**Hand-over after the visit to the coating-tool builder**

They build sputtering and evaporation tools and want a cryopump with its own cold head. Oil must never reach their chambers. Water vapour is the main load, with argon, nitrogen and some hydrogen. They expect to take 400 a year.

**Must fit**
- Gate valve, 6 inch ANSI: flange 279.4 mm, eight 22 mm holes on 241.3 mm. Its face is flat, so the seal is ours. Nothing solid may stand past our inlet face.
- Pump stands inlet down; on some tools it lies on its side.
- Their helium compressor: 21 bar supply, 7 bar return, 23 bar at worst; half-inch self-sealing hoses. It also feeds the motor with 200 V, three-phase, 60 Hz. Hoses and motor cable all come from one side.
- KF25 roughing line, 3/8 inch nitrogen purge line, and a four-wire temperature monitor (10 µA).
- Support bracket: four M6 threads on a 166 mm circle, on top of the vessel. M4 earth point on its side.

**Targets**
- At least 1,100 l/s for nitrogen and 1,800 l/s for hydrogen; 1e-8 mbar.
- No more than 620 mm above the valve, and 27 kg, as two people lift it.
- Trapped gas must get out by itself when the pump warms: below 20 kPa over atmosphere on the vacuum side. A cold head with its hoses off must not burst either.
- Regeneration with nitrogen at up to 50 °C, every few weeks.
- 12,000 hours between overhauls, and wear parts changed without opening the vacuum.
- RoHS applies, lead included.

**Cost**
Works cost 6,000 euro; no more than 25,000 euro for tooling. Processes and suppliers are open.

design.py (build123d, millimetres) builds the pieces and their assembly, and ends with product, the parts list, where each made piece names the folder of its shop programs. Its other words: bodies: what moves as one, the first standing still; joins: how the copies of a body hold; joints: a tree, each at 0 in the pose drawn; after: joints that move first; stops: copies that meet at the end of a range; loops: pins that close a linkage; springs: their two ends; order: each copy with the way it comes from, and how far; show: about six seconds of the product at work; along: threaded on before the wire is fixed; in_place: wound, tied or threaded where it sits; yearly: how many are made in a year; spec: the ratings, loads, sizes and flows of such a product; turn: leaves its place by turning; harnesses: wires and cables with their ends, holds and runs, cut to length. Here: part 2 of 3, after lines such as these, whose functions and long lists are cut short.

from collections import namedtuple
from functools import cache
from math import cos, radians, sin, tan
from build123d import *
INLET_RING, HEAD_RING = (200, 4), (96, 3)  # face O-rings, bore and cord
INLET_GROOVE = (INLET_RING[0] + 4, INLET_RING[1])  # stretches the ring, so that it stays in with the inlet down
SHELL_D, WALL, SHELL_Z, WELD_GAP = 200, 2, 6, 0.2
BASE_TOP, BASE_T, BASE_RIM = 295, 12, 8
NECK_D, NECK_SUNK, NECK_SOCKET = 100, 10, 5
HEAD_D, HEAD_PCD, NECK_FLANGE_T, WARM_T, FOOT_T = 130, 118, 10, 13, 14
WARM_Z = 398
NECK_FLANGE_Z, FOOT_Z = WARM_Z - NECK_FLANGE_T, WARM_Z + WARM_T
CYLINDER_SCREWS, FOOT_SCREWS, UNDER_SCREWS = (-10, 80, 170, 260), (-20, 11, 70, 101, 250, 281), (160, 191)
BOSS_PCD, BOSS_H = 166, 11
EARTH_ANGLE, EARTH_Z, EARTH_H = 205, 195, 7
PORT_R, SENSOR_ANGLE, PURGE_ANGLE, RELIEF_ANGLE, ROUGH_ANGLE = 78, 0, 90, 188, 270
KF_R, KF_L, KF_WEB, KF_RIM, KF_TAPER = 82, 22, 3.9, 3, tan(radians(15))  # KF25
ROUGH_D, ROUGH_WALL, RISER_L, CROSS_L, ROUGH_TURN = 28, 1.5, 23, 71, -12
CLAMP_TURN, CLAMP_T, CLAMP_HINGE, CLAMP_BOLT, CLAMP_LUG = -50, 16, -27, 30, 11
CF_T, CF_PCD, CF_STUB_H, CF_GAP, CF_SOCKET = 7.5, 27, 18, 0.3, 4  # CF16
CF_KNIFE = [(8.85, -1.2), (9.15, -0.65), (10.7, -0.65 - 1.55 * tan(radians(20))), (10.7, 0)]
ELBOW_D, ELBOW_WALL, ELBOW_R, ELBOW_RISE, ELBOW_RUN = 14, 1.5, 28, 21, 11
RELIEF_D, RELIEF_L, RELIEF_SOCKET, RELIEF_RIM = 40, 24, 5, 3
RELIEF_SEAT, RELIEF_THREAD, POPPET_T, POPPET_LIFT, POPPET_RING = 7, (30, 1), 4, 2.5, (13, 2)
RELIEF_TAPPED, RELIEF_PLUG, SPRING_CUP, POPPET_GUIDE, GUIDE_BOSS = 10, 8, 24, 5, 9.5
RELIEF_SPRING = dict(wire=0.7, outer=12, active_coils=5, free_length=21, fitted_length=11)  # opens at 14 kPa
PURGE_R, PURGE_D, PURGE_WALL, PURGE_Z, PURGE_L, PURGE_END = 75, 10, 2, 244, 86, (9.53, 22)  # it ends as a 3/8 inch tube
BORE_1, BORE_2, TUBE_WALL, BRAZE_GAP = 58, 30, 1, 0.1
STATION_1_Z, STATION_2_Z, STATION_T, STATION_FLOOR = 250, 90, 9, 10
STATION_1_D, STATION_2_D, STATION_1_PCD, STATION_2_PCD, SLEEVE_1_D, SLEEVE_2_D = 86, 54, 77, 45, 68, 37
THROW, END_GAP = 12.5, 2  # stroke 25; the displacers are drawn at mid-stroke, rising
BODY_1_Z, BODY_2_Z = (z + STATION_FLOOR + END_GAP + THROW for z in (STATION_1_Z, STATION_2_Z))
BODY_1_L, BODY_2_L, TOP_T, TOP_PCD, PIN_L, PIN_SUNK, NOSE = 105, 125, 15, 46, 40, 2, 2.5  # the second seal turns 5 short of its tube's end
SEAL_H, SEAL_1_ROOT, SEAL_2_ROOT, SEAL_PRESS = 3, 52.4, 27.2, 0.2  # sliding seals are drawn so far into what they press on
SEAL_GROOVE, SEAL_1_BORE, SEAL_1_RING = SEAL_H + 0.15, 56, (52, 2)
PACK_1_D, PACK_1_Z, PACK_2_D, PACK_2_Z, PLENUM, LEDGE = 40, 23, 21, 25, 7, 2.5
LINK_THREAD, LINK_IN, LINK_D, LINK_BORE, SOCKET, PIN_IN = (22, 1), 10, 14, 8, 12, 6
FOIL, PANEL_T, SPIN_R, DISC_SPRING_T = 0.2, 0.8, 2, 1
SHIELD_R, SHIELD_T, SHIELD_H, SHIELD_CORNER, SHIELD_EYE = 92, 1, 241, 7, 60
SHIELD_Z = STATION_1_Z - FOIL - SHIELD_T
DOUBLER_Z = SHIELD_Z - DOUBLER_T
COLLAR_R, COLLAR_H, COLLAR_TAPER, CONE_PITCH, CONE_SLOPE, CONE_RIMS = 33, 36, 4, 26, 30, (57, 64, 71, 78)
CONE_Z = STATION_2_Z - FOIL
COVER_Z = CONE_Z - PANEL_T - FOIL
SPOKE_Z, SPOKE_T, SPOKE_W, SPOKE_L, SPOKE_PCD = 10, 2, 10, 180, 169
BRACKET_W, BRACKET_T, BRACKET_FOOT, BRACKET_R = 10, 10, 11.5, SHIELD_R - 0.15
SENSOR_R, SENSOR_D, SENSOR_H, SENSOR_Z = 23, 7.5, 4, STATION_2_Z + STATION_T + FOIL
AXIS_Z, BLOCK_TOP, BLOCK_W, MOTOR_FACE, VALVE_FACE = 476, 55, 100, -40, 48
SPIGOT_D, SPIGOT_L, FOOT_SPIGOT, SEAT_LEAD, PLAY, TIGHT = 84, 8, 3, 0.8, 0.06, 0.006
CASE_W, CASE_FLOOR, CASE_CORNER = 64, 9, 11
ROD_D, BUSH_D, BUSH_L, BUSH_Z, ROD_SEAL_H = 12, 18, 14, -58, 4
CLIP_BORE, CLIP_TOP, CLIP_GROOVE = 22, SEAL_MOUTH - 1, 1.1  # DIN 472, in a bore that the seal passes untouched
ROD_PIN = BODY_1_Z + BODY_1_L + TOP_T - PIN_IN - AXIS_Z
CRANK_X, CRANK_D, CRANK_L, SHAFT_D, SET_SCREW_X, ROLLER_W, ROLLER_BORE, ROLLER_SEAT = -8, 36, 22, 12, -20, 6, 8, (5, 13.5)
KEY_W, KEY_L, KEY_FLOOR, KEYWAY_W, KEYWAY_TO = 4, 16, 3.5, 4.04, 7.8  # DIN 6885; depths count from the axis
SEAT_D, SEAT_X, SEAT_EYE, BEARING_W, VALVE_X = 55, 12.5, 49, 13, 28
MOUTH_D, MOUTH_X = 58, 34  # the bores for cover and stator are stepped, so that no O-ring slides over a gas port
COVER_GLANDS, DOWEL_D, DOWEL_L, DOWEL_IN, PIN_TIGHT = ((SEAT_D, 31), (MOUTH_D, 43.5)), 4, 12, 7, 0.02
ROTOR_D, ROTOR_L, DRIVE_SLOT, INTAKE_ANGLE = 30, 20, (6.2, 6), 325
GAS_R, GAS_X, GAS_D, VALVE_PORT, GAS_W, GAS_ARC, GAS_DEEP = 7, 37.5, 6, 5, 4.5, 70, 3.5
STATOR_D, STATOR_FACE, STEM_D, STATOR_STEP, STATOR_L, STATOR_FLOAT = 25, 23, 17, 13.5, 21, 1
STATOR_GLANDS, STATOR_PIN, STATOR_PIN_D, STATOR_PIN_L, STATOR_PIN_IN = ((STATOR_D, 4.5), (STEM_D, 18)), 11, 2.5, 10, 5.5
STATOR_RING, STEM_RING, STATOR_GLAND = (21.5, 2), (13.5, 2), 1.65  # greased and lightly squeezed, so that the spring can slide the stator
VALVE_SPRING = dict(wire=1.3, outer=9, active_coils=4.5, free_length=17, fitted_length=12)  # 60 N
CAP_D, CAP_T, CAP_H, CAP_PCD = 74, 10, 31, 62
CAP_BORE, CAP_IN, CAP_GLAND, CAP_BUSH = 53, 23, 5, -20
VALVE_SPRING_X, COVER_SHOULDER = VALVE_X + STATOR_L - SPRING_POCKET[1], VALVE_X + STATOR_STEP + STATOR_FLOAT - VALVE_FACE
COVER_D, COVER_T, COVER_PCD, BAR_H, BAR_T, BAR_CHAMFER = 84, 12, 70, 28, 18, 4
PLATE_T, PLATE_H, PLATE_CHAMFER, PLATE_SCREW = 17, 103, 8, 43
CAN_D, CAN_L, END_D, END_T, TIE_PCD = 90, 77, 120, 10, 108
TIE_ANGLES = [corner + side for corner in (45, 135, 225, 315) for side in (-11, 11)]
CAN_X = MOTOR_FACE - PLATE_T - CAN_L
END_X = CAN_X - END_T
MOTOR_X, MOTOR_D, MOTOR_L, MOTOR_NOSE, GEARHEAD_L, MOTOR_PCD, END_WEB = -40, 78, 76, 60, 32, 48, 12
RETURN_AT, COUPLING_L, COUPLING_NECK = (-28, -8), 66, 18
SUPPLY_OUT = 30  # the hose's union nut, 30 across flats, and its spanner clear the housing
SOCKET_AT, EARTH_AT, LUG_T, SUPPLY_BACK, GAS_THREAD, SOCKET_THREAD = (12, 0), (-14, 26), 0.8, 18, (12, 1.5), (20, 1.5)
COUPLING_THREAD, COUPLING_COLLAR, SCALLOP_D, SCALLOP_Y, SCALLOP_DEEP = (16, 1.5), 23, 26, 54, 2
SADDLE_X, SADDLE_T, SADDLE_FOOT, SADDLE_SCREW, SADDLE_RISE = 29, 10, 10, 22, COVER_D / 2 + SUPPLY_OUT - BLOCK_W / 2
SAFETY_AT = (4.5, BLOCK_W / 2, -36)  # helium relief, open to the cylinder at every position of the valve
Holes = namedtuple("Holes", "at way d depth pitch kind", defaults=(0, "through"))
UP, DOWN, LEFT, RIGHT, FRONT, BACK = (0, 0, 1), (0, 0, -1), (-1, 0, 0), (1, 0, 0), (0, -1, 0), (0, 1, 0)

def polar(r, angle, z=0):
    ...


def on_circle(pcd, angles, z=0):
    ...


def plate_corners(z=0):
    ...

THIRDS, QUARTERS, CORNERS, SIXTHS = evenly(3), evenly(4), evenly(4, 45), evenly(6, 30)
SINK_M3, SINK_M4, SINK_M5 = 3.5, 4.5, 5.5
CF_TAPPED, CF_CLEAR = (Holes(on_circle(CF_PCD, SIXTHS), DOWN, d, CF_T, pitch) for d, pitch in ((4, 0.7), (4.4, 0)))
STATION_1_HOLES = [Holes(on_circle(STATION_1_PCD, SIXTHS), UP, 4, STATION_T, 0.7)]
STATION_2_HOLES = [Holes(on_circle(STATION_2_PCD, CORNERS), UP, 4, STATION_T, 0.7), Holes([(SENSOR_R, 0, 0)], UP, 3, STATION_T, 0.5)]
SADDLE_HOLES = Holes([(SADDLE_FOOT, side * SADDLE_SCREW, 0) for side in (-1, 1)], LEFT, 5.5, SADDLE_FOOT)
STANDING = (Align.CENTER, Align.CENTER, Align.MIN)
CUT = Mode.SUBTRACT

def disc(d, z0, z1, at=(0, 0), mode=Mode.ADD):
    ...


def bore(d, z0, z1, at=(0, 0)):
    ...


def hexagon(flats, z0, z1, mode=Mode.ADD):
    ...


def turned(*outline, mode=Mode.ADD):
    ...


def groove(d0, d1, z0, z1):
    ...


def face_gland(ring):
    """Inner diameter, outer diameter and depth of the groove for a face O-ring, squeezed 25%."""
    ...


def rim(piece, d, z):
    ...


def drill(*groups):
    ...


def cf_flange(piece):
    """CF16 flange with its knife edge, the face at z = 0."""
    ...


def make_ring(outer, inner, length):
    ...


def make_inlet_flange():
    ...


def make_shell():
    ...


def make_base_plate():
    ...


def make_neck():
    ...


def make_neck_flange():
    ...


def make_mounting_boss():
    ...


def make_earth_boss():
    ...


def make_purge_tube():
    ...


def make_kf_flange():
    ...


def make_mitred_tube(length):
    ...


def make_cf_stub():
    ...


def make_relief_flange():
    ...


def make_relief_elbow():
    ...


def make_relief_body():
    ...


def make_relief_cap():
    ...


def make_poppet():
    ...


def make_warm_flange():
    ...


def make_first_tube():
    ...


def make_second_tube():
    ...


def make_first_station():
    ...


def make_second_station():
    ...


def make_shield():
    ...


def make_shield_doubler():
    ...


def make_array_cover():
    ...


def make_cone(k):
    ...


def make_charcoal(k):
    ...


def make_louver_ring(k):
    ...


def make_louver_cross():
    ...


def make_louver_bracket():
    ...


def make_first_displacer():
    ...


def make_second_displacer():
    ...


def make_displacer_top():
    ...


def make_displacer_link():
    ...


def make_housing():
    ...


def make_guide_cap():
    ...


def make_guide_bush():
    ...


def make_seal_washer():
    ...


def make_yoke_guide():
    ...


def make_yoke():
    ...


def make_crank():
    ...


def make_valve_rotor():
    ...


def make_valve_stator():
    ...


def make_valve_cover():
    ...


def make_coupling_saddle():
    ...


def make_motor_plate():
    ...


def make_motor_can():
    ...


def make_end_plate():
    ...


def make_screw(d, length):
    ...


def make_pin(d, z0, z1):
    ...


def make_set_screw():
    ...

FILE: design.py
def make_spring(spring):
    return make_ring(spring["outer"], spring["outer"] - 2 * spring["wire"], spring["fitted_length"])


def make_pack(d, length):
    with BuildPart() as p:  # porous: the helium flows through it
        disc(d, 0, length)
    return p.part


def make_purge_cap():
    with BuildPart() as p:
        hexagon(17.5, -17, -3)
        disc(14, -3, 3)
        hexagon(16, 3, 9)
        bore(PURGE_END[0], -17, 0)
    return p.part


def make_o_ring(inner, cord):
    return Torus((inner + cord) / 2, cord / 2)


def make_rod_seal():
    inner, outer = ROD_D / 2 - SEAL_PRESS, BUSH_D / 2 + SEAL_PRESS
    with BuildPart() as p:  # its lips face the cylinder's pressure
        turned((inner, 0), (outer, 0), (BUSH_D / 2 - 0.1, ROD_SEAL_H), (ROD_D / 2 + 0.1, ROD_SEAL_H))
        turned((inner + 0.6, 0), (outer - 0.6, 0), (outer - 1, ROD_SEAL_H - 1), (inner + 1, ROD_SEAL_H - 1), mode=CUT)
    return p.part


def make_clip(outer, inner, thickness, gap):
    with BuildPart() as p:
        add(make_ring(outer, inner, thickness))
        Box(outer, gap, thickness, align=(Align.MIN, Align.CENTER, Align.MIN), mode=CUT)
    return p.part


def make_seal_circlip():
    with BuildPart() as p:  # DIN 472
        add(make_clip(CLIP_BORE + 1, CLIP_BORE - 4, 1, 8))
        for lug in on_circle(CLIP_BORE - 3.4, (-30, 30)):
            disc(4, 0, 1, lug)
            bore(2, 0, 1, lug)
    return p.part


def make_foil(outer, inner, holes):
    with BuildPart() as p:
        disc(outer, 0, FOIL)
        if inner:
            bore(inner, 0, FOIL)
        drill(holes._replace(d=4.5, pitch=0))
    return p.part


def make_cf_gasket():
    with BuildPart() as p:  # CF16, as the knife edges leave it
        disc(21.25, -1, 1)
        bore(16, -1, 1)
        for side in (-1, 1):
            turned(*[(r, side * (z - CF_GAP / 2)) for r, z in CF_KNIFE[:3]], mode=CUT)
    return p.part


def make_centring_ring():
    with BuildPart() as p:  # KF25
        disc(26, -KF_WEB / 2 - 2, KF_WEB / 2 + 2)
        disc(28, -KF_WEB / 2, KF_WEB / 2)
        bore(24, -KF_WEB / 2 - 2, KF_WEB / 2 + 2)
    return p.part


def make_clamp_jaw(forked):
    flank = [(r, KF_WEB / 2 + KF_RIM + (20 - r) * KF_TAPER) for r in (15.5, 22.2)]
    with BuildPart() as p:  # KF25
        with BuildSketch():
            Circle(27)
            Rectangle(CLAMP_BOLT + 6, CLAMP_LUG, align=Align.MIN)
            Circle(15.5, mode=CUT)
            split(bisect_by=Plane((0, 0.75, 0), z_dir=BACK))
        extrude(amount=CLAMP_T / 2, both=True)
        turned(*flank, *[(r, -z) for r, z in flank[::-1]], mode=CUT)
        disc(9, 0, CLAMP_T / 2, (CLAMP_HINGE, 0))
        bore(9.6, -CLAMP_T / 2, 0, (CLAMP_HINGE, 0))
        bore(4, 0, CLAMP_T / 2, (CLAMP_HINGE, 0))
        if forked:
            with BuildSketch(Plane.XZ):
                SlotCenterPoint((CLAMP_BOLT + 6, 0), (CLAMP_BOLT, 0), 5.5)
            extrude(amount=-CLAMP_LUG, mode=CUT)
        else:
            drill(Holes([(CLAMP_BOLT, 0, 0)], BACK, 5, CLAMP_LUG))
    return p.part


def make_wing_nut():
    with BuildPart() as p:
        disc(9, 0, 16)
        with BuildSketch(Plane.XZ) as wings:
            Polygon((-4, 10), (4, 10), (11, 17), (11, 24), (4, 24), (3, 16), (-3, 16), (-4, 24), (-11, 24), (-11, 17), align=None)
            fillet(wings.vertices().group_by(Axis.Y)[-1], 2.5)
        extrude(amount=1.25, both=True)
        bore(5, 0, 16)
    return p.part


def receptacle(d, z):
    """The open end of a round four-pin connector."""
    bore(d - 3, z - 10, z)
    for pin in on_circle(7, CORNERS):
        disc(1.5, z - 10, z - 3, pin)


def make_feedthrough():
    with BuildPart() as p:
        cf_flange(p)
        mirror(about=Plane.XY, mode=Mode.REPLACE)
        disc(19, CF_T, 39)
        groove(17, 19, 25, 28)
        receptacle(19, 39)
        drill(CF_CLEAR._replace(way=UP))
    return p.part


def port_stud(d):
    """A fitting's thread under z = 0, and the recess in its shoulder for an O-ring of cord 1.5."""
    disc(d, -10, 0)
    groove(d, d + 4.2, 0, 1.15)


def make_coupling():
    with BuildPart() as p:  # 1/2 inch self-sealing male half, drawn open as with its hose on
        disc(COUPLING_COLLAR, 0, 4)
        disc(COUPLING_NECK, 0, 29)
        disc(25, 29, 38)
        chamfer(rim(p, 25, 29), 1)
        hexagon(27, 38, 43)  # for the second spanner
        disc(21, 43, COUPLING_L)
        disc(25.4, 47, 63)
        chamfer(rim(p, 25.4, 47) + rim(p, 25.4, 63), 1)
        port_stud(COUPLING_THREAD[0])
        bore(7, -10, COUPLING_L)
        bore(16, COUPLING_L - 5, COUPLING_L)
    return p.part


def make_supply_elbow():
    with BuildPart() as p:
        with Locations((-SUPPLY_BACK, 0, SUPPLY_OUT)):
            Box(SUPPLY_BACK + 8, 19, 19, align=(Align.MIN, Align.CENTER, Align.CENTER))
        fillet(p.edges().filter_by_position(Axis.X, 1 - SUPPLY_BACK, 8), 7)
        with Locations(Plane((-SUPPLY_BACK, 0, SUPPLY_OUT), z_dir=RIGHT)):
            Cylinder(COUPLING_COLLAR / 2, 15, align=STANDING)
        disc(18, 0, 2)
        hexagon(17, 2, 8)  # lock nut
        disc(15, 8, SUPPLY_OUT - 6)
        port_stud(GAS_THREAD[0])
        bore(7, -10, SUPPLY_OUT + 2)
        mouth = [(-SUPPLY_BACK, 0, SUPPLY_OUT)]
        drill(Holes(mouth, RIGHT, COUPLING_THREAD[0], 13), Holes(mouth, RIGHT, 8, SUPPLY_BACK + 2))
    return p.part


def make_helium_relief():
    with BuildPart() as p:  # drawn shut; its pull ring opens it by hand, to bleed the cylinder
        hexagon(17, 0, 8)
        disc(15, 8, 24)
        port_stud(GAS_THREAD[0])
        bore(5, -10, 0)
        bore(8, 20, 24)
        disc(4, 19, 29)
        with Locations(Plane((0, 0, 38), z_dir=RIGHT)):
            Torus(11, 1)
    return p.part


def make_motor_socket():
    with BuildPart() as p:
        hexagon(27, 0, 5)
        disc(22, 5, 20)
        port_stud(SOCKET_THREAD[0])
        receptacle(22, 20)
    return p.part


def make_motor():
    with BuildPart() as p:
        disc(MOTOR_NOSE - PLAY, -MOTOR_L, 0)
        disc(MOTOR_D, -MOTOR_L, -GEARHEAD_L)
        bore(SHAFT_D + 0.1, -20, 0)
        drill(Holes(on_circle(MOTOR_PCD, CORNERS), DOWN, 4, 10))
    return p.part


def make_key():
    with BuildPart() as p:
        with BuildSketch(Plane.YZ.offset(-KEY_FLOOR)):
            SlotOverall(KEY_L, KEY_W, rotation=90)
        extrude(amount=-KEY_W)
    return p.part


def make_motor_shaft():
    with BuildPart() as p:
        disc(SHAFT_D - 0.02, -20, CRANK_X - 2 - MOTOR_X)
        add(Pos(0, 0, SET_SCREW_X - MOTOR_X) * make_key(), mode=CUT)
    return p.part


# ---- Places
OVER = Rot(180, 0, 0)
STAND = Rot(0, 0, -90)  # the sizes above have the motor's axis along x; the pump stands with it along y


def on(z):
    """Further along a piece's own axis."""
    return Pos(0, 0, z)


def place(*xyz):
    return STAND * Pos(*xyz)


def level(z):
    return place(0, 0, z)


def axial(x, at=(0, 0)):
    """On the motor's axis, or beside it: the piece's z points to the valve, its y up."""
    return STAND * Plane((x, at[0], AXIS_Z + at[1]), x_dir=BACK, z_dir=RIGHT).location


def point(location, *local):
    return tuple(round(v, 6) for v in (location * Pos(*local)).position)


def spot(*xyz):
    return point(STAND, *xyz)


def toward(angle):
    return spot(*polar(1, angle))


TO_VALVE, TO_BACK, TO_MOTOR, TO_FRONT = map(toward, QUARTERS)
KF_JOINT = place(polar(KF_R, ROUGH_ANGLE, BASE_TOP + KF_L + KF_WEB / 2))
CLAMP = KF_JOINT * Rot(0, 0, CLAMP_TURN)
RISER = KF_JOINT * Rot(0, 0, ROUGH_TURN) * on(KF_WEB / 2 + KF_L)
CROSS = RISER * Pos(CROSS_L, 0, RISER_L) * Rot(0, -90, 0) * Rot(0, 0, 180)
SENSOR_PORT, RELIEF_PORT = CF_PORTS = [place(polar(PORT_R, a, BASE_TOP + CF_STUB_H)) for a in (SENSOR_ANGLE, RELIEF_ANGLE)]
ELBOW = RELIEF_PORT * on(CF_GAP + CF_T - CF_SOCKET)
RELIEF = ELBOW * Pos(RELIEF_SOCKET - ELBOW_R - ELBOW_RUN, 0, ELBOW_RISE + ELBOW_R) * Rot(0, -90, 0)
SUPPLY_PORT = STAND * Plane((VALVE_FACE + BAR_T / 2, COVER_D / 2, AXIS_Z), x_dir=RIGHT, z_dir=BACK).location
SUPPLY = SUPPLY_PORT * Pos(-SUPPLY_BACK, 0, SUPPLY_OUT) * Rot(0, -90, 0)
SADDLE, SAFETY = axial(SADDLE_X, (BLOCK_W / 2, 0)), level(AXIS_Z) * Pos(SAFETY_AT) * Rot(-90, 0, 0) * Rot(0, 0, 90)
RETURN, MOTOR_SOCKET = axial(END_X, RETURN_AT) * OVER, axial(END_X, SOCKET_AT) * OVER
EARTH_LUG = axial(END_X + END_WEB, EARTH_AT)  # the earth wire's ring lies under the washer
TOP_Z = BODY_1_Z + BODY_1_L
PANEL_SEATS = [place(seat) * OVER for seat in on_circle(STATION_1_PCD, SIXTHS, DOUBLER_Z)
               + on_circle(STATION_2_PCD, CORNERS, COVER_Z - PANEL_T) + on_circle(SPOKE_PCD, QUARTERS, SPOKE_Z)]

if __name__ == "__main__":
    kf_flange, cf_stub, bush, coupling, bracket, boss = make_kf_flange(), make_cf_stub(), make_guide_bush(), make_coupling(), make_louver_bracket(), make_mounting_boss()
    assembly = Compound(children=[
        level(0) * make_inlet_flange(),  # Inlet flange-1
        level(INLET_RING[1] / 2) * make_o_ring(*INLET_GROOVE),  # Inlet O-ring-1
        level(SHELL_Z) * make_shell(),  # Shell-1
        level(BASE_TOP) * make_base_plate(),  # Base plate-1
        level(BASE_TOP - NECK_SUNK) * make_neck(),  # Neck-1
        level(NECK_FLANGE_Z) * make_neck_flange(),  # Neck flange-1
        *[place(at) * boss for at in on_circle(BOSS_PCD, CORNERS, BASE_TOP)],  # Mounting boss
        Rot(0, 0, EARTH_ANGLE) * place(SHELL_D / 2, 0, EARTH_Z) * Rot(0, 90, 0) * make_earth_boss(),  # Earth boss-1
        place(polar(PURGE_R, PURGE_ANGLE, PURGE_Z)) * make_purge_tube(),  # Purge tube-1
        place(polar(PURGE_R, PURGE_ANGLE, PURGE_Z + PURGE_L)) * make_purge_cap(),  # Purge cap-1
        *[at * kf_flange for at in (KF_JOINT * on(-KF_WEB / 2), RISER * on(-KF_L) * OVER, CROSS * on(-KF_L) * OVER)],  # KF flange
        RISER * make_mitred_tube(RISER_L),  # Riser tube-1
        CROSS * make_mitred_tube(CROSS_L),  # Roughing tube-1
        KF_JOINT * make_centring_ring(),  # Centring ring-1
        KF_JOINT * make_o_ring(28, 5),  # KF O-ring-1
        CLAMP * OVER * make_clamp_jaw(False),  # Clamp stud jaw-1
        CLAMP * make_clamp_jaw(True),  # Clamp nut jaw-1
        CLAMP * Pos(CLAMP_HINGE, 0, -CLAMP_T / 2) * make_pin(4, 0, CLAMP_T),  # Clamp pin-1
        CLAMP * Pos(CLAMP_BOLT, -CLAMP_LUG, 0) * Rot(90, 0, 0) * make_pin(5, -40, 0),  # Clamp stud-1
        CLAMP * Pos(CLAMP_BOLT, CLAMP_LUG, 0) * Rot(-90, 0, 0) * Rot(0, 0, -45) * make_wing_nut(),  # Wing nut-1
        *[port * cf_stub for port in CF_PORTS],  # CF stub
        *[port * on(CF_GAP / 2) * make_cf_gasket() for port in CF_PORTS],  # CF gasket
        *[port * Pos(at) * make_screw(4, 14) for port in CF_PORTS for at in on_circle(CF_PCD, SIXTHS, CF_GAP + CF_T)],  # Port screw
        SENSOR_PORT * on(CF_GAP) * make_feedthrough(),  # Feedthrough-1
        RELIEF_PORT * on(CF_GAP) * OVER * make_relief_flange(),  # Relief flange-1
        ELBOW * make_relief_elbow(),  # Relief elbow-1
        RELIEF * make_relief_body(),  # Relief body-1
        RELIEF * on(RELIEF_SEAT) * make_poppet(),  # Poppet-1
        RELIEF * on(RELIEF_SEAT + 0.75) * make_o_ring(*POPPET_RING),  # Poppet O-ring-1
        RELIEF * on(RELIEF_SEAT + POPPET_T) * make_spring(RELIEF_SPRING),  # Relief spring-1
        RELIEF * on(RELIEF_L) * make_relief_cap(),  # Relief cap-1

        level(WARM_Z) * make_warm_flange(),  # Warm flange-1
        *[level(z - face_gland(HEAD_RING)[2] / 2) * make_o_ring(*HEAD_RING) for z in (WARM_Z, FOOT_Z)],  # Head O-ring
        *[place(at) * OVER * make_screw(5, 25) for at in on_circle(HEAD_PCD, CYLINDER_SCREWS, NECK_FLANGE_Z)],  # Cylinder screw
        level(STATION_1_Z + STATION_FLOOR) * make_first_tube(),  # First stage tube-1
        level(STATION_1_Z) * make_first_station(),  # First station-1
        level(STATION_2_Z + STATION_FLOOR) * make_second_tube(),  # Second stage tube-1
        level(STATION_2_Z) * make_second_station(),  # Second station-1
        place(SENSOR_R, 0, SENSOR_Z - FOIL) * make_ring(SENSOR_D, 3.2, FOIL),  # Sensor foil-1
        place(SENSOR_R, 0, SENSOR_Z) * make_ring(SENSOR_D, 3.2, SENSOR_H),  # Diode sensor-1
        place(SENSOR_R, 0, SENSOR_Z + SENSOR_H) * make_ring(7, 3.2, 0.5),  # Sensor washer-1
        place(SENSOR_R, 0, SENSOR_Z + SENSOR_H + 0.5) * make_screw(3, 10),  # Sensor screw-1
        level(STATION_1_Z - FOIL) * make_foil(STATION_1_D, SHIELD_EYE, STATION_1_HOLES[0]),  # Shield foil-1
        level(SHIELD_Z) * OVER * make_shield(),  # Shield-1
        level(DOUBLER_Z) * make_shield_doubler(),  # Shield doubler-1
        *[level(z) * make_foil(STATION_2_D, 0, STATION_2_HOLES[0]) for z in (CONE_Z, COVER_Z)],  # Array foil
        level(COVER_Z) * make_array_cover(),  # Array cover-1
        level(CONE_Z) * make_cone(0),  # Cone A-1
        level(CONE_Z + CONE_PITCH) * make_cone(1),  # Cone B-1
        level(CONE_Z + 2 * CONE_PITCH) * make_cone(2),  # Cone C-1
        level(CONE_Z + 3 * CONE_PITCH) * make_cone(3),  # Cone D-1
        level(CONE_Z) * make_charcoal(0),  # Charcoal A-1
        level(CONE_Z + CONE_PITCH) * make_charcoal(1),  # Charcoal B-1
        level(CONE_Z + 2 * CONE_PITCH) * make_charcoal(2),  # Charcoal C-1
        level(CONE_Z + 3 * CONE_PITCH) * make_charcoal(3),  # Charcoal D-1
        *[Rot(0, 0, a) * place(BRACKET_R, 0, SPOKE_Z + SPOKE_T + FOIL) * bracket for a in QUARTERS],  # Louver bracket
        *[place(at) * make_ring(8, 4.5, FOIL) for at in on_circle(SPOKE_PCD, QUARTERS, SPOKE_Z + SPOKE_T)],  # Louver foil
        level(SPOKE_Z) * make_louver_cross(),  # Louver cross-1
        level(SPOKE_Z + SPOKE_T + PANEL_T) * make_louver_ring(0),  # Louver cap-1
        level(SPOKE_Z + SPOKE_T + PANEL_T) * make_louver_ring(1),  # Louver ring A-1
        level(SPOKE_Z + SPOKE_T + PANEL_T) * make_louver_ring(2),  # Louver ring B-1
        level(SPOKE_Z + SPOKE_T + PANEL_T) * make_louver_ring(3),  # Louver ring C-1
        level(SPOKE_Z + SPOKE_T + PANEL_T) * make_louver_ring(4),  # Louver ring D-1
        *[seat * make_ring(9, 4.3, DISC_SPRING_T) for seat in PANEL_SEATS],  # Spring washer
        *[seat * on(DISC_SPRING_T) * make_screw(4, 12) for seat in PANEL_SEATS],  # Panel screw

        level(BODY_1_Z) * make_first_displacer(),  # First displacer-1
        level(BODY_1_Z + PACK_1_Z) * make_pack(PACK_1_D, BODY_1_L - PACK_1_Z),  # Screen pack-1
        level(TOP_Z - SEAL_H) * make_ring(BORE_1 + 2 * SEAL_PRESS, SEAL_1_BORE, SEAL_H),  # First seal-1
        level(TOP_Z - SEAL_H / 2) * make_o_ring(*SEAL_1_RING),  # Displacer O-ring-1
        level(TOP_Z) * make_displacer_top(),  # Displacer top-1
        *[place(at) * make_screw(3, 20) for at in on_circle(TOP_PCD, THIRDS, TOP_Z + TOP_T - SINK_M3)],  # Displacer screw
        *[place(0, PIN_SUNK - BORE_1 / 2, z) * Rot(-90, 0, 0) * make_pin(5, 0, PIN_L) for z in (AXIS_Z + ROD_PIN, BODY_1_Z + PIN_IN)],  # Displacer pin
        level(BODY_2_Z) * make_second_displacer(),  # Second displacer-1
        level(BODY_2_Z + PACK_2_Z) * make_pack(PACK_2_D, BODY_2_L - LINK_IN - PACK_2_Z),  # Shot pack-1
        level(BODY_2_Z + BODY_2_L - SEAL_H) * make_ring(BORE_2 + 2 * SEAL_PRESS, SEAL_2_ROOT, SEAL_H),  # Second seal-1
        level(BODY_2_Z + BODY_2_L) * make_displacer_link(),  # Displacer link-1

        level(AXIS_Z) * make_housing(),  # Housing-1
        *[place(at) * make_screw(5, 25) for at in on_circle(HEAD_PCD, FOOT_SCREWS, FOOT_Z + FOOT_T)],  # Foot screw
        *[place(at) * OVER * make_screw(5, 25) for at in on_circle(HEAD_PCD, UNDER_SCREWS, WARM_Z)],  # Under screw
        level(AXIS_Z) * make_yoke(),  # Yoke-1
        axial(CASE_FLOOR) * make_yoke_guide(),  # Yoke guide-1
        *[level(AXIS_Z + z) * bush for z in (BUSH_Z, BLOCK_TOP + CAP_BUSH)],  # Guide bush
        level(AXIS_Z + BUSH_Z - ROD_SEAL_H) * make_rod_seal(),  # Rod seal-1
        level(AXIS_Z + CLIP_TOP) * make_seal_washer(),  # Seal washer-1
        level(AXIS_Z + CLIP_TOP - 1) * make_seal_circlip(),  # Seal circlip-1
        level(AXIS_Z + BLOCK_TOP + CAP_BUSH - 1) * make_clip(BUSH_D + 1, 15, 1, 4),  # Circlip-1
        level(AXIS_Z + BLOCK_TOP) * make_guide_cap(),  # Guide cap-1
        level(AXIS_Z + BLOCK_TOP - CAP_GLAND) * make_o_ring(CAP_BORE - 3, 2),  # Cap O-ring-1
        *[place(at) * make_screw(4, 12) for at in on_circle(CAP_PCD, SIXTHS, AXIS_Z + BLOCK_TOP + CAP_T - SINK_M4)],  # Cap screw
        axial(CRANK_X) * make_crank(),  # Crank-1
        axial(SET_SCREW_X) * make_key(),  # Parallel key-1
        axial(SET_SCREW_X, (-KEY_FLOOR - KEY_W - 10, 0)) * Rot(0, -90, 0) * make_set_screw(),  # Set screw-1
        axial(-ROLLER_W / 2, (THROW, 0)) * make_ring(11.5, ROLLER_BORE, ROLLER_W),  # Roller inner ring-1
        axial(-ROLLER_W / 2, (THROW, 0)) * make_ring(19, 12, ROLLER_W),  # Roller outer ring-1
        axial(ROLLER_W / 2, (THROW, 0)) * make_clip(12, 6, 0.7, 5),  # Roller clip-1
        axial(SEAT_X) * make_ring(38, ROTOR_D, BEARING_W),  # Valve bearing inner ring-1
        axial(SEAT_X) * make_ring(SEAT_D, 38.5, BEARING_W),  # Valve bearing outer ring-1
        axial(VALVE_X) * make_valve_rotor(),  # Valve rotor-1
        axial(VALVE_X) * make_valve_stator(),  # Valve stator-1
        axial(VALVE_X + STATOR_GLANDS[0][1]) * make_o_ring(*STATOR_RING),  # Stator O-ring-1
        axial(VALVE_X + STATOR_GLANDS[1][1]) * make_o_ring(*STEM_RING),  # Stem O-ring-1
        axial(VALVE_FACE + COVER_SHOULDER + STATOR_PIN_IN - STATOR_PIN_L, (0, STATOR_PIN)) * make_pin(STATOR_PIN_D, 0, STATOR_PIN_L),  # Stator pin-1
        axial(VALVE_SPRING_X) * make_spring(VALVE_SPRING),  # Valve spring-1
        axial(VALVE_FACE) * make_valve_cover(),  # Valve cover-1
        axial(COVER_GLANDS[0][1]) * make_o_ring(SEAT_D - 3, 2),  # Cover O-ring-1
        axial(COVER_GLANDS[1][1]) * make_o_ring(MOUTH_D - 3, 2),  # Outer cover O-ring-1
        axial(VALVE_FACE - DOWEL_IN, (-COVER_PCD / 2, 0)) * make_pin(DOWEL_D, 0, DOWEL_L),  # Cover dowel-1
        *[axial(VALVE_FACE + COVER_T - SINK_M5, at) * make_screw(5, 16) for at in on_circle(COVER_PCD, CORNERS)],  # Cover screw
        SUPPLY_PORT * make_supply_elbow(),  # Supply elbow-1
        *[at * coupling for at in (SUPPLY, RETURN)],  # Helium coupling
        *[at * on(0.55) * make_o_ring(COUPLING_THREAD[0], 1.5) for at in (SUPPLY, RETURN)],  # Coupling O-ring
        SADDLE * make_coupling_saddle(),  # Coupling saddle-1
        *[SADDLE * Pos(at) * Rot(0, 90, 0) * make_screw(5, 20) for at in SADDLE_HOLES.at],  # Saddle screw
        SAFETY * make_helium_relief(),  # Helium relief valve-1
        *[at * on(0.55) * make_o_ring(GAS_THREAD[0], 1.5) for at in (SUPPLY_PORT, SAFETY)],  # Fitting O-ring
        axial(MOTOR_FACE) * make_motor_plate(),  # Motor plate-1
        *[axial(MOTOR_FACE - PLATE_T, at) * OVER * make_screw(6, 30) for at in plate_corners()],  # Plate screw
        *[axial(x + SPIGOT_L / 2) * make_o_ring(SPIGOT_D - 3, 2) for x in (MOTOR_FACE, CAN_X + CAN_L - SPIGOT_L, CAN_X)],  # Motor O-ring
        axial(MOTOR_X) * make_motor(),  # Motor-1
        axial(MOTOR_X) * make_motor_shaft(),  # Motor shaft-1
        *[axial(MOTOR_FACE + SPIGOT_L, at) * make_screw(4, 16) for at in on_circle(MOTOR_PCD, CORNERS)],  # Motor screw
        axial(CAN_X) * make_motor_can(),  # Motor can-1
        axial(END_X) * make_end_plate(),  # End plate-1
        *[axial(END_X, at) * OVER * make_screw(5, 100) for at in on_circle(TIE_PCD, TIE_ANGLES)],  # Tie bolt
        MOTOR_SOCKET * make_motor_socket(),  # Motor socket-1
        MOTOR_SOCKET * on(0.55) * make_o_ring(SOCKET_THREAD[0], 1.5),  # Socket O-ring-1
        EARTH_LUG * on(LUG_T) * make_ring(9, 4.3, 0.5),  # Earth washer-1
        EARTH_LUG * on(LUG_T + 0.5) * make_screw(4, 8),  # Earth screw-1
    ])


# ---- The product
def copies(name, last, first=1):
    return [f"{name}-{k}" for k in range(first, last + 1)]


def one(*names):
    return [name if name[0] == "@" or name[-1].isdigit() else name + "-1" for name in names]


def made(material, finish, *names):
    return {name: {"folder": name.lower().replace(" ", "_"), "material": material, "finish": finish} for name in names}


def bought(name, material, finish, grams, **more):
    return {"bought": name, "material": material, "finish": finish, "grams": grams, **more}


def o_ring(inner, cord, compound="FKM"):
    return {"bought": f"ORING {inner}x{cord}", "material": f"rubber {compound}"}


def thread(male, size, start, end):
    return {"male": male, "d": size[0], "pitch": size[1], "from": start, "to": end}


def put(way, travel, *names):
    return {"put": one(*names), "from": way, "travel": travel}


def group(name, first, *steps):
    return {"group": name, "steps": [{"put": one(first)}, *steps]}


def joined(how, first, *others):
    return [[*one(first, other), how] for other in others]


STEEL, ZERO = "stainless steel 304", (0, 0, 0)
CLAMP_UNIT, MOTOR_UNIT = "KF25 hinged clamp with wing nut", "synchronous gear motor 200 V 3-phase 70 W, planetary 25:1, 72 rpm 6 Nm, 78 x 76"
STUD = thread(True, GAS_THREAD, ZERO, (0, 0, -10))
LOUVER = ["Louver cap", *[f"Louver ring {k}" for k in "ABCD"]]
VACUUM_WALL = one("Inlet flange", "Shell", "Base plate", "Neck", "Neck flange", "Warm flange", "First stage tube", "First station", "Second stage tube",
                  "Second station", "Riser tube", "Roughing tube", "Purge tube", "Relief flange", "Relief elbow", "Relief body", "Poppet",
                  *copies("KF flange", 3), *copies("CF stub", 2))
WARM_END = spot(20, 0, FOOT_Z - 10)

product = {
    "name": "Cryopump with two-stage cold head",
    "yearly": 400,
    "pieces": {
        **made(STEEL, "polished stainless steel", "Shell", "Neck", "Relief elbow"),
        **made(STEEL, "stainless steel", "Inlet flange", "Base plate", "Neck flange", "Mounting boss", "Earth boss", "Purge tube", "KF flange",
               "Riser tube", "Roughing tube", "CF stub", "Relief flange", "Poppet", "Relief spring", "Valve spring", "Warm flange",
               "First stage tube", "Second stage tube", "Seal washer"),
        "Relief body": {"folder": "relief_body", "material": STEEL, "finish": "stainless steel", "threads": [thread(False, RELIEF_THREAD, (0, 0, RELIEF_L), (0, 0, RELIEF_L - RELIEF_TAPPED))]},
        "Relief cap": {"folder": "relief_cap", "material": STEEL, "finish": "stainless steel", "threads": [thread(True, RELIEF_THREAD, (0, 0, -2), (0, 0, -8))]},
        "Displacer link": {"folder": "displacer_link", "material": STEEL, "finish": "stainless steel", "threads": [thread(True, LINK_THREAD, (0, 0, -2), (0, 0, -LINK_IN))]},
        "Second displacer": {"folder": "second_displacer", "material": "phenolic laminate", "finish": "#8a5a2b plastic",
                             "threads": [thread(False, LINK_THREAD, (0, 0, BODY_2_L), (0, 0, BODY_2_L - LINK_IN - 2))]},
        **made("phenolic laminate", "#8a5a2b plastic", "First displacer"),
        **made("copper OFHC", "copper", "First station", "Second station"),
        **made("copper OFHC", "nickel", "Array cover", *[f"Cone {k}" for k in "ABCD"], "Louver bracket", "Louver cross", *LOUVER),
        "Shield": {"folder": "shield", "material": "copper OFHC", "finish": "nickel", "inside": "black nickel"},
        **made("copper OFHC", "black nickel", "Shield doubler"),
        **made("aluminium 6061-T6", "aluminium", "Housing", "Guide cap", "Valve cover", "Motor plate", "End plate", "Displacer top", "Coupling saddle"),
        **made("mild steel S235", "#4a525c paint", "Motor can"),
        **made("alloy steel 42CrMo4", "steel", "Crank"),
        **made("stainless steel 440C", "steel", "Yoke", "Valve rotor"),
        **made("PEEK", "#3a3632 plastic", "Guide bush", "Yoke guide", "Valve stator"),  # bearing grade, filled with PTFE and graphite
        "Motor": bought(MOTOR_UNIT, "steel", "blackened steel", 1800, threads=[thread(False, (4, 0.7), at, (*at[:2], -10)) for at in on_circle(MOTOR_PCD, CORNERS)]),
        "Motor shaft": bought(MOTOR_UNIT, "steel", "steel", 45),
        "Motor socket": bought("hermetic 4-pin socket M20x1.5, 250 V 5 A", STEEL, "stainless steel", 60, threads=[thread(True, SOCKET_THREAD, ZERO, (0, 0, -10))]),
        "Helium coupling": bought("self-sealing helium coupling 1/2 inch, stud M16x1.5", STEEL, "stainless steel", 180, threads=[thread(True, COUPLING_THREAD, ZERO, (0, 0, -10))]),
        "Helium relief valve": bought("relief valve for helium with pull ring, set to 26 bar, stud M12x1.5", STEEL, "stainless steel", 38, threads=[STUD]),
        "Supply elbow": bought("adjustable elbow fitting M12x1.5 male, M16x1.5 female", STEEL, "stainless steel", 80,
                               threads=[STUD, thread(False, COUPLING_THREAD, (-SUPPLY_BACK, 0, SUPPLY_OUT), (13 - SUPPLY_BACK, 0, SUPPLY_OUT))]),
        "Feedthrough": bought("4-pin instrument feedthrough on a CF16 flange", STEEL, "stainless steel", 80),
        "Diode sensor": bought("silicon diode temperature sensor in a bobbin, 4 leads, 10 uA", "copper", "gold", 1),
        "Purge cap": bought("compression cap for 3/8 inch tube", STEEL, "stainless steel", 35),
        "CF gasket": bought("CF16 copper gasket", "copper OFHC", "copper", 3),
        "Centring ring": bought("KF25 centring ring", STEEL, "stainless steel", 8),
        "Clamp stud jaw": bought(CLAMP_UNIT, "aluminium", "stainless steel", 30, threads=[thread(False, (5, 0.8), (CLAMP_BOLT, 0.75, 0), (CLAMP_BOLT, CLAMP_LUG, 0))]),
        "Clamp nut jaw": bought(CLAMP_UNIT, "aluminium", "stainless steel", 30),
        "Wing nut": bought("wing nut M5 with long hub", STEEL, "stainless steel", 8, threads=[thread(False, (5, 0.8), ZERO, (0, 0, 16))]),
        "Shield foil": bought("indium foil 0.2, ring 86 x 60", "indium", "tin", 4),
        "Array foil": bought("indium foil 0.2, disc 54", "indium", "tin", 3),
        "Louver foil": bought("indium foil 0.2, washer 8", "indium", "tin", 0.05),
        "Sensor foil": bought("indium foil 0.2, washer 7.5", "indium", "tin", 0.05),
        **{f"Charcoal {k}": bought(f"activated charcoal granules bedded in epoxy resin, {g} g", "charcoal in cast epoxy", "black", g) for k, g in zip("ABCD", (6, 8, 11, 14))},
        "Screen pack": bought("regenerator pack of porous bronze mesh discs, 40 x 82", "phosphor bronze", "bronze", 330),
        "Shot pack": bought("regenerator pack of porous bismuth shot between felt and mesh, 21 x 90", "bismuth", "grey", 180),  # spheres of 0.3, packed to 60%
        "First seal": bought("PTFE cap seal for a piston of 58, 3 wide", "PTFE", "white plastic", 1.3, flexible=True),
        "Second seal": bought("PTFE piston seal with steel expander, 30 x 3", "PTFE", "white plastic", 1, flexible=True),
        "Rod seal": bought("spring-energised PTFE rod seal 12 x 18 x 4", "PTFE", "white plastic", 0.8, flexible=True),
        "Seal circlip": bought("circlip DIN 472 22 x 1", "spring steel", "blackened steel", 1.4, flexible=True),
        "Circlip": bought("circlip without lugs for a bore of 18, 1 thick, 15 inside", "spring steel", "blackened steel", 1, flexible=True),
        "Inlet O-ring": o_ring(*INLET_RING), "Head O-ring": o_ring(*HEAD_RING), "KF O-ring": o_ring(28, 5), "Poppet O-ring": o_ring(*POPPET_RING),
        "Displacer O-ring": o_ring(*SEAL_1_RING, "EPDM"),  # stays springy where the cylinder's wall is at -40 C
        "Cap O-ring": o_ring(CAP_BORE - 3, 2), "Stator O-ring": o_ring(*STATOR_RING), "Stem O-ring": o_ring(*STEM_RING),
        "Cover O-ring": o_ring(SEAT_D - 3, 2), "Outer cover O-ring": o_ring(MOUTH_D - 3, 2), "Coupling O-ring": o_ring(COUPLING_THREAD[0], 1.5),
        "Motor O-ring": o_ring(SPIGOT_D - 3, 2), "Fitting O-ring": o_ring(GAS_THREAD[0], 1.5), "Socket O-ring": o_ring(SOCKET_THREAD[0], 1.5),
        **{name: {"bought": f"ISO4762 {size}", "material": STEEL, "finish": "stainless steel"} for name, size in {  # class A2-70
            "Port screw": "M4x14", "Cylinder screw": "M5x25", "Sensor screw": "M3x10", "Panel screw": "M4x12", "Saddle screw": "M5x20",
            "Displacer screw": "M3x20", "Foot screw": "M5x25", "Under screw": "M5x25", "Cap screw": "M4x12", "Cover screw": "M5x16",
            "Plate screw": "M6x30", "Motor screw": "M4x16", "Tie bolt": "M5x100", "Earth screw": "M4x8"}.items()},
        **{name: {"bought": f"DIN137 {size}", "material": STEEL, "finish": "stainless steel"} for name, size in (("Earth washer", "M4"), ("Sensor washer", "M3"))},
        "Spring washer": bought("conical spring washer DIN 6796 M4", STEEL, "stainless steel", 0.4),  # follows the creeping indium; drawn pressed flat
        "Displacer pin": bought("grooved pin ISO 8745 5x40", "stainless steel 303", "stainless steel", 6),  # its outer half has raised grooves
        "Stator pin": bought("hardened dowel pin ISO 8734 2.5x10", "bearing steel 100Cr6", "steel", 0.4),
        "Cover dowel": bought("hardened dowel pin ISO 8734 4x12", "bearing steel 100Cr6", "steel", 1.2),
        "Parallel key": bought("parallel key DIN 6885 A 4x4x16", "steel C45", "steel", 2),
        **{name: {"bought": size} for name, size in {
            "Set screw": "ISO4026 M5x10", "Clamp stud": "ROD M5x40", "Clamp pin": "ISO2338 4x16",
            "Roller clip": "DIN6799 6", "Roller inner ring": "BEARING 698", "Roller outer ring": "BEARING 698",
            "Valve bearing inner ring": "BEARING 6006", "Valve bearing outer ring": "BEARING 6006"}.items()},
    },
    "bodies": {
        "frame": one("Inlet flange"),
        "crank": one("Crank", "Motor shaft", "Parallel key", "Set screw", "Roller inner ring", "Roller clip"),
        "valve": one("Valve rotor", "Valve bearing inner ring"),
        "roller": one("Roller outer ring"),
        # Each displacer hangs on its pin with 0.2 of play, and so finds its bore
        "yoke": one("Yoke", "Displacer top", "First displacer", "Screen pack", "First seal", "Displacer link", "Second displacer", "Shot pack",
                    "Second seal", "Displacer O-ring", *copies("Displacer screw", 3), *copies("Displacer pin", 2)),
        "stator": one("Valve stator", "Stator O-ring", "Stem O-ring"),
        "poppet": one("Poppet", "Poppet O-ring"),
    },
    "joins": [
        # TIG welds
        *joined("weld", "Shell", "Inlet flange", "Base plate", "Earth boss"),
        *joined("weld", "Base plate", "Neck", "KF flange", "Purge tube", *copies("CF stub", 2), *copies("Mounting boss", 4)),
        *joined("weld", "Neck", "Neck flange"),
        *joined("weld", "Riser tube", "KF flange-2", "Roughing tube"), *joined("weld", "Roughing tube", "KF flange-3"),
        *joined("weld", "Relief elbow", "Relief flange", "Relief body"),
        # Vacuum brazing
        *joined("braze", "First stage tube", "Warm flange", "First station"), *joined("braze", "Second stage tube", "First station", "Second station"),
        # Silver solder, which carries the heat to the stations
        *joined("solder", "Shield", "Shield doubler", *copies("Louver bracket", 4)), *joined("solder", "Louver cross", *LOUVER),
        *joined("solder", "Cone B", "Cone A", "Cone C"), *joined("solder", "Cone C", "Cone D"),
        *[[f"Cone {k}-1", f"Charcoal {k}-1", "glue"] for k in "ABCD"],  # low-outgassing epoxy
        *joined("press", "Housing", "Guide bush", "Yoke guide", "Cover dowel"), *joined("press", "Guide cap", "Guide bush-2"), *joined("press", "Valve cover", "Stator pin"),
        *joined("press", "Crank", "Roller inner ring"), *joined("press", "Valve rotor", "Valve bearing inner ring"),
        *joined("press", "Displacer top", "Displacer pin"), *joined("press", "First displacer", "Displacer pin-2"),
        *joined("press", "Clamp stud jaw", "Clamp pin"), *joined("clamp", "Clamp nut jaw", "KF flange", "KF flange-2"),
        *joined("crimp", "Purge cap", "Purge tube"),  # its nut swages a ferrule onto the tube, and the cap unscrews
        # Thread locker
        *joined("glue", "Crank", "Set screw"), *joined("glue", "Motor", *copies("Motor screw", 4)),
        *joined("glue", "First displacer", *copies("Displacer screw", 3)), *joined("glue", "Second displacer", "Displacer link"),
    ],

    "joints": [
        {"name": "motor", "type": "hinge", "on": "frame", "moves": "crank", "at": spot(0, 0, AXIS_Z), "axis": TO_VALVE},
        {"name": "roller", "type": "hinge", "on": "crank", "moves": "roller", "at": spot(0, THROW, AXIS_Z), "axis": TO_VALVE},
        {"name": "valve", "type": "hinge", "on": "frame", "moves": "valve", "at": spot(SEAT_X + BEARING_W / 2, 0, AXIS_Z), "axis": TO_VALVE},
        {"name": "stroke", "type": "slide", "on": "frame", "moves": "yoke", "at": spot(0, 0, AXIS_Z), "axis": UP, "range": [-THROW, THROW]},
        {"name": "stator float", "type": "slide", "on": "frame", "moves": "stator", "at": spot(GAS_X, 0, AXIS_Z), "axis": TO_VALVE, "range": [0, STATOR_FLOAT]},
        {"name": "relief", "type": "slide", "on": "frame", "moves": "poppet", "at": point(RELIEF, 0, 0, RELIEF_L), "axis": TO_MOTOR, "range": [0, POPPET_LIFT]},
    ],
    "loops": [{"between": ["yoke", "roller"], "type": "slot", "at": spot(0, THROW, AXIS_Z), "axis": TO_VALVE, "along": TO_BACK},
              {"between": ["valve", "crank"], "type": "slot", "at": spot(VALVE_X - ROTOR_L + 2, THROW, AXIS_Z), "axis": TO_VALVE, "along": TO_BACK}],
    # The shut poppet rides on its O-ring, about 0.3 short of the metal
    "stops": [{"joint": "relief", "at": 0, "between": one("Poppet", "Relief body")}, {"joint": "relief", "at": POPPET_LIFT, "between": one("Poppet", "Relief cap")},
              {"joint": "stator float", "at": 0, "between": one("Valve stator", "Valve rotor")},
              {"joint": "stator float", "at": STATOR_FLOAT, "between": one("Valve stator", "Valve cover")}],
    "springs": [{"copy": "Relief spring-1", "from": ["poppet", point(RELIEF, 0, 0, RELIEF_SEAT + POPPET_T)],
                 "to": ["frame", point(RELIEF, 0, 0, RELIEF_SEAT + POPPET_T + RELIEF_SPRING["fitted_length"])]},
                {"copy": "Valve spring-1", "from": ["stator", point(axial(VALVE_SPRING_X), *ZERO)],
                 "to": ["frame", point(axial(VALVE_SPRING_X), 0, 0, VALVE_SPRING["fitted_length"])]}],
    "order": [
        group("vessel", "Base plate", put(UP, 100, "KF flange", "Purge tube", *copies("CF stub", 2), *copies("Mounting boss", 4)),
              put(UP, 60, "Neck"), put(UP, 20, "Neck flange"), put(DOWN, 60, "Shell"), put(DOWN, 30, "Inlet flange"),
              put(toward(EARTH_ANGLE), 60, "Earth boss")),
        group("cylinder", "First station", put(UP, 30, "First stage tube"), put(UP, 30, "Warm flange"),
              put(DOWN, 20, "Second stage tube"), put(DOWN, 30, "Second station")),
        group("shield", "Shield", put(DOWN, 260, "Shield doubler"), put(DOWN, 40, *copies("Louver bracket", 4))),
        group("louver", "Louver cross", *[put(UP, 30, ring) for ring in LOUVER[::-1]]),
        # The charcoal granules are pressed into a wet coat of epoxy
        group("array", "Cone A", *[put(UP, 50, f"Cone {k}") for k in "BCD"], {"put": [f"Charcoal {k}-1" for k in "ABCD"], "in_place": "poured"}),
        group("roughing", "Riser tube", put(DOWN, 20, "KF flange-2"), put(toward(ROUGH_TURN), 40, "Roughing tube"), put(toward(ROUGH_TURN), 20, "KF flange-3")),
        group("poppet", "Poppet", put(TO_VALVE, 10, "Poppet O-ring")),
        group("relief", "Relief elbow", put(DOWN, 20, "Relief flange"), put(TO_MOTOR, 20, "Relief body"), put(TO_MOTOR, 30, "@poppet"),
              put(TO_MOTOR, 30, "Relief spring"), put(TO_MOTOR, 30, "Relief cap")),
        group("first displacer", "First displacer", put(UP, 100, "Screen pack", "Displacer O-ring"), put(UP, 10, "First seal"),
              put(UP, 20, "Displacer top"), put(UP, 30, *copies("Displacer screw", 3))),
        group("second displacer", "Second displacer", put(UP, 110, "Shot pack", "Second seal"), put(UP, 20, "Displacer link")),
        group("cap", "Guide cap", put(DOWN, 30, "Guide bush-2", "Cap O-ring"), put(DOWN, 20, "Circlip")),
        group("rotor", "Valve rotor", put(TO_MOTOR, 30, "Valve bearing inner ring", "Valve bearing outer ring")),
        group("stator", "Valve stator", put(TO_MOTOR, 20, "Stator O-ring"), put(TO_VALVE, 20, "Stem O-ring")),
        group("cover", "Valve cover", put(TO_MOTOR, 40, "Stator pin", "Valve spring", "Outer cover O-ring"), put(TO_MOTOR, 20, "Cover O-ring"), put(TO_MOTOR, 40, "@stator"),
              put(TO_BACK, 20, "Fitting O-ring"), put(TO_BACK, 20, "Supply elbow"), put(TO_MOTOR, 30, "Coupling O-ring"), put(TO_MOTOR, 30, "Helium coupling")),
        # The crank is set 2 clear of the motor plate, with a feeler
        group("motor", "Motor plate", put(TO_VALVE, 20, "Motor O-ring-1"), put(TO_MOTOR, 20, "Motor O-ring-2"), put(TO_MOTOR, 70, "Motor", "Motor shaft"),
              put(TO_VALVE, 50, *copies("Motor screw", 4)), put(TO_FRONT, 60, "Parallel key"), put(TO_VALVE, 30, "Crank"), put(TO_FRONT, 60, "Set screw"),
              put(TO_VALVE, 30, "Roller inner ring", "Roller outer ring"), put(TO_FRONT, 70, "Roller clip")),
        group("end", "End plate", put(TO_VALVE, 20, "Motor O-ring-3"), put(TO_MOTOR, 20, "Socket O-ring", "Coupling O-ring-2"), put(TO_MOTOR, 20, "Motor socket", "Helium coupling-2"),
              put(TO_VALVE, 20, "Earth washer"), put(TO_VALVE, 20, "Earth screw")),
        group("drive", "Housing", put(DOWN, 40, "Guide bush"), put(DOWN, 20, "Rod seal"), put(DOWN, 20, "Seal washer"), put(DOWN, 20, "Seal circlip"),
              put(TO_VALVE, 20, "Cover dowel"), put(TO_MOTOR, 90, "Yoke guide"), put(UP, 170, "Yoke"),
              put(UP, 50, "@cap"), put(UP, 40, *copies("Cap screw", 6)), put(TO_MOTOR, 90, "@motor"), put(TO_MOTOR, 90, *copies("Plate screw", 4)),
              put(TO_MOTOR, 80, "Motor can"), put(TO_MOTOR, 30, "@end"), put(TO_MOTOR, 180, *copies("Tie bolt", 8)),
              put(DOWN, 30, "@first displacer"), put(TO_FRONT, 90, "Displacer pin-1"), put(DOWN, 30, "@second displacer"), put(TO_FRONT, 90, "Displacer pin-2")),
        group("cold finger", "@cylinder", put(TO_VALVE, 60, "Sensor foil"), put(TO_VALVE, 60, "Diode sensor"), put(TO_VALVE, 60, "Sensor washer"),
              {"put": one("Sensor screw"), "path": [(0, 0, 15), spot(60, 0, 0)]}),
        # The cold head is charged and run before it goes into the vessel
        group("cold head", "@cold finger", put(UP, 20, "Head O-ring-2"), put(UP, 320, "@drive"), put(UP, 170, *copies("Foot screw", 6)), put(DOWN, 40, *copies("Under screw", 2)),
              put(TO_BACK, 30, "Fitting O-ring-2"), put(TO_BACK, 30, "Helium relief valve"),
              put(TO_VALVE, 70, "@rotor"), put(TO_VALVE, 100, "@cover"), put(TO_VALVE, 40, *copies("Cover screw", 4)),
              put(TO_BACK, 50, "Coupling saddle"), put(TO_BACK, 60, *copies("Saddle screw", 2))),
        {"put": ["@vessel"]}, put(UP, 20, "Head O-ring-1"), put(UP, 330, "@cold head"),
        *[{"put": [screw], "path": [(0, 0, -27), spot(*polar(60, a))]} for screw, a in zip(copies("Cylinder screw", 4), CYLINDER_SCREWS)],
        put(DOWN, 260, "Shield foil"), put(DOWN, 260, "@shield"), put(DOWN, 260, *copies("Spring washer", 6)), put(DOWN, 270, *copies("Panel screw", 6)),
        put(UP, 20, *copies("CF gasket", 2)), put(UP, 20, "Feedthrough"), put(UP, 20, "@relief"),
        {"put": copies("Port screw", 6), "path": [(0, 0, 50), spot(100, 0, 0)]},
        {"put": copies("Port screw", 9, 7), "path": [(0, 0, 17), spot(0, 130, 0)]}, {"put": copies("Port screw", 12, 10), "path": [(0, 0, 17), spot(0, -130, 0)]},
        put(DOWN, 100, "Array foil-1"), put(DOWN, 240, "@array"), put(DOWN, 100, "Array foil-2"), put(DOWN, 110, "Array cover"),
        put(DOWN, 100, *copies("Spring washer", 10, 7)), put(DOWN, 110, *copies("Panel screw", 10, 7)),
        put(DOWN, 20, *copies("Louver foil", 4)), put(DOWN, 40, "@louver"), put(DOWN, 20, *copies("Spring washer", 14, 11)), put(DOWN, 20, *copies("Panel screw", 14, 11)),
        put(UP, 20, "Centring ring"), put(UP, 20, "KF O-ring"), put(UP, 10, "@roughing"),
        # The clamp comes assembled and is swung shut round the flanges
        {**put(TO_FRONT, 60, "Clamp nut jaw"), "turn": {"at": point(KF_JOINT, *ZERO), "axis": UP, "angle": -180 - CLAMP_TURN}},
        put(toward(CLAMP_TURN - 90), 30, "Clamp stud jaw"), put(UP, 20, "Clamp pin"),
        put(toward(CLAMP_TURN - 90), 50, "Clamp stud"), put(toward(CLAMP_TURN + 90), 20, "Wing nut"),
        put(UP, 20, "Purge cap"), put(DOWN, 20, "Inlet O-ring"),
    ],
    "harnesses": [
        {"name": "Motor leads", "after": "Motor can-1",  # the compressor feeds, switches and fuses the motor
         "ends": {"motor": {"on": "Motor-1", "by": "lead", "at": spot(MOTOR_X - MOTOR_L, 22, AXIS_Z + 20), "out": TO_MOTOR, "row": TO_BACK, "pitch": 2},
                  "socket": {"on": "Motor socket-1", "by": "solder", "at": point(MOTOR_SOCKET, 0, 0, -10), "out": TO_VALVE, "row": UP, "pitch": 3},
                  "earth": {"on": "Earth screw-1", "by": "ring M4", "at": point(EARTH_LUG, *ZERO), "out": TO_BACK, "row": TO_VALVE}},
         "runs": [["motor", 135, *[point(axial(CAN_X + 11), *at) for at in on_circle(52, (0, -50, -100, -160))], "socket"],  # a loop lets the end plate lie aside
                  ["socket", 52, point(MOTOR_SOCKET, 2, -16, -24), "earth"]],
         "wires": [[net, f"motor.{k}", f"socket.{k}", f"AWG22 PTFE 600 V {colour}", 0.3]
                   for k, (net, colour) in enumerate((("U", "red"), ("V", "white"), ("W", "black"), ("PE", "green-yellow")), 1)]
                  + [["PE", "socket.4", "earth.1", "AWG18 PTFE 600 V green-yellow"]]},
        {"name": "Sensor leads", "after": "@shield",
         "ends": {"diode": {"on": "Diode sensor-1", "by": "lead", "at": spot(SENSOR_R, SENSOR_D / 2, SENSOR_Z + SENSOR_H / 2), "out": TO_BACK, "row": TO_VALVE, "pitch": 0.7},
                  "plug": {"on": "Feedthrough-1", "by": "solder", "at": point(SENSOR_PORT, 0, 0, 1.5), "out": DOWN, "row": TO_BACK, "pitch": 2}},
         "holds": {"t1": {"by": "tape", "on": "Second station-1", "at": spot(SLEEVE_2_D / 2 + 1, 0, 138), "along": UP},
                   "t2": {"by": "tape", "on": "Second stage tube-1", "at": spot(BORE_2 / 2 + 2, 0, 220), "along": UP},
                   "t3": {"by": "tape", "on": "Shield doubler-1", "at": spot(55, 0, DOUBLER_Z - 1), "along": TO_VALVE}},  # aluminium tape sinks the leads' heat
         "runs": [["diode", 50, spot(SENSOR_R - 2, 12, 110), "t1", 85, "t2", 57, "t3", 125, spot(PORT_R, 0, SHIELD_Z), spot(PORT_R - 4, 18, 266), spot(PORT_R, 0, BASE_TOP - BASE_T), "plug"]],
         "wires": [[net, f"diode.{k}", f"plug.{k}", f"AWG36 PTFE {colour}", 0.00001]  # phosphor bronze, which carries little heat
                   for k, (net, colour) in enumerate((("I+", "red"), ("I-", "black"), ("V+", "yellow"), ("V-", "white")), 1)]},
    ],
    "show": [{"move": {"motor": 2160}, "seconds": 5, "steady": True}, {"move": {"relief": POPPET_LIFT}, "seconds": 0.5}, {"move": {"relief": 0}, "seconds": 0.5}],
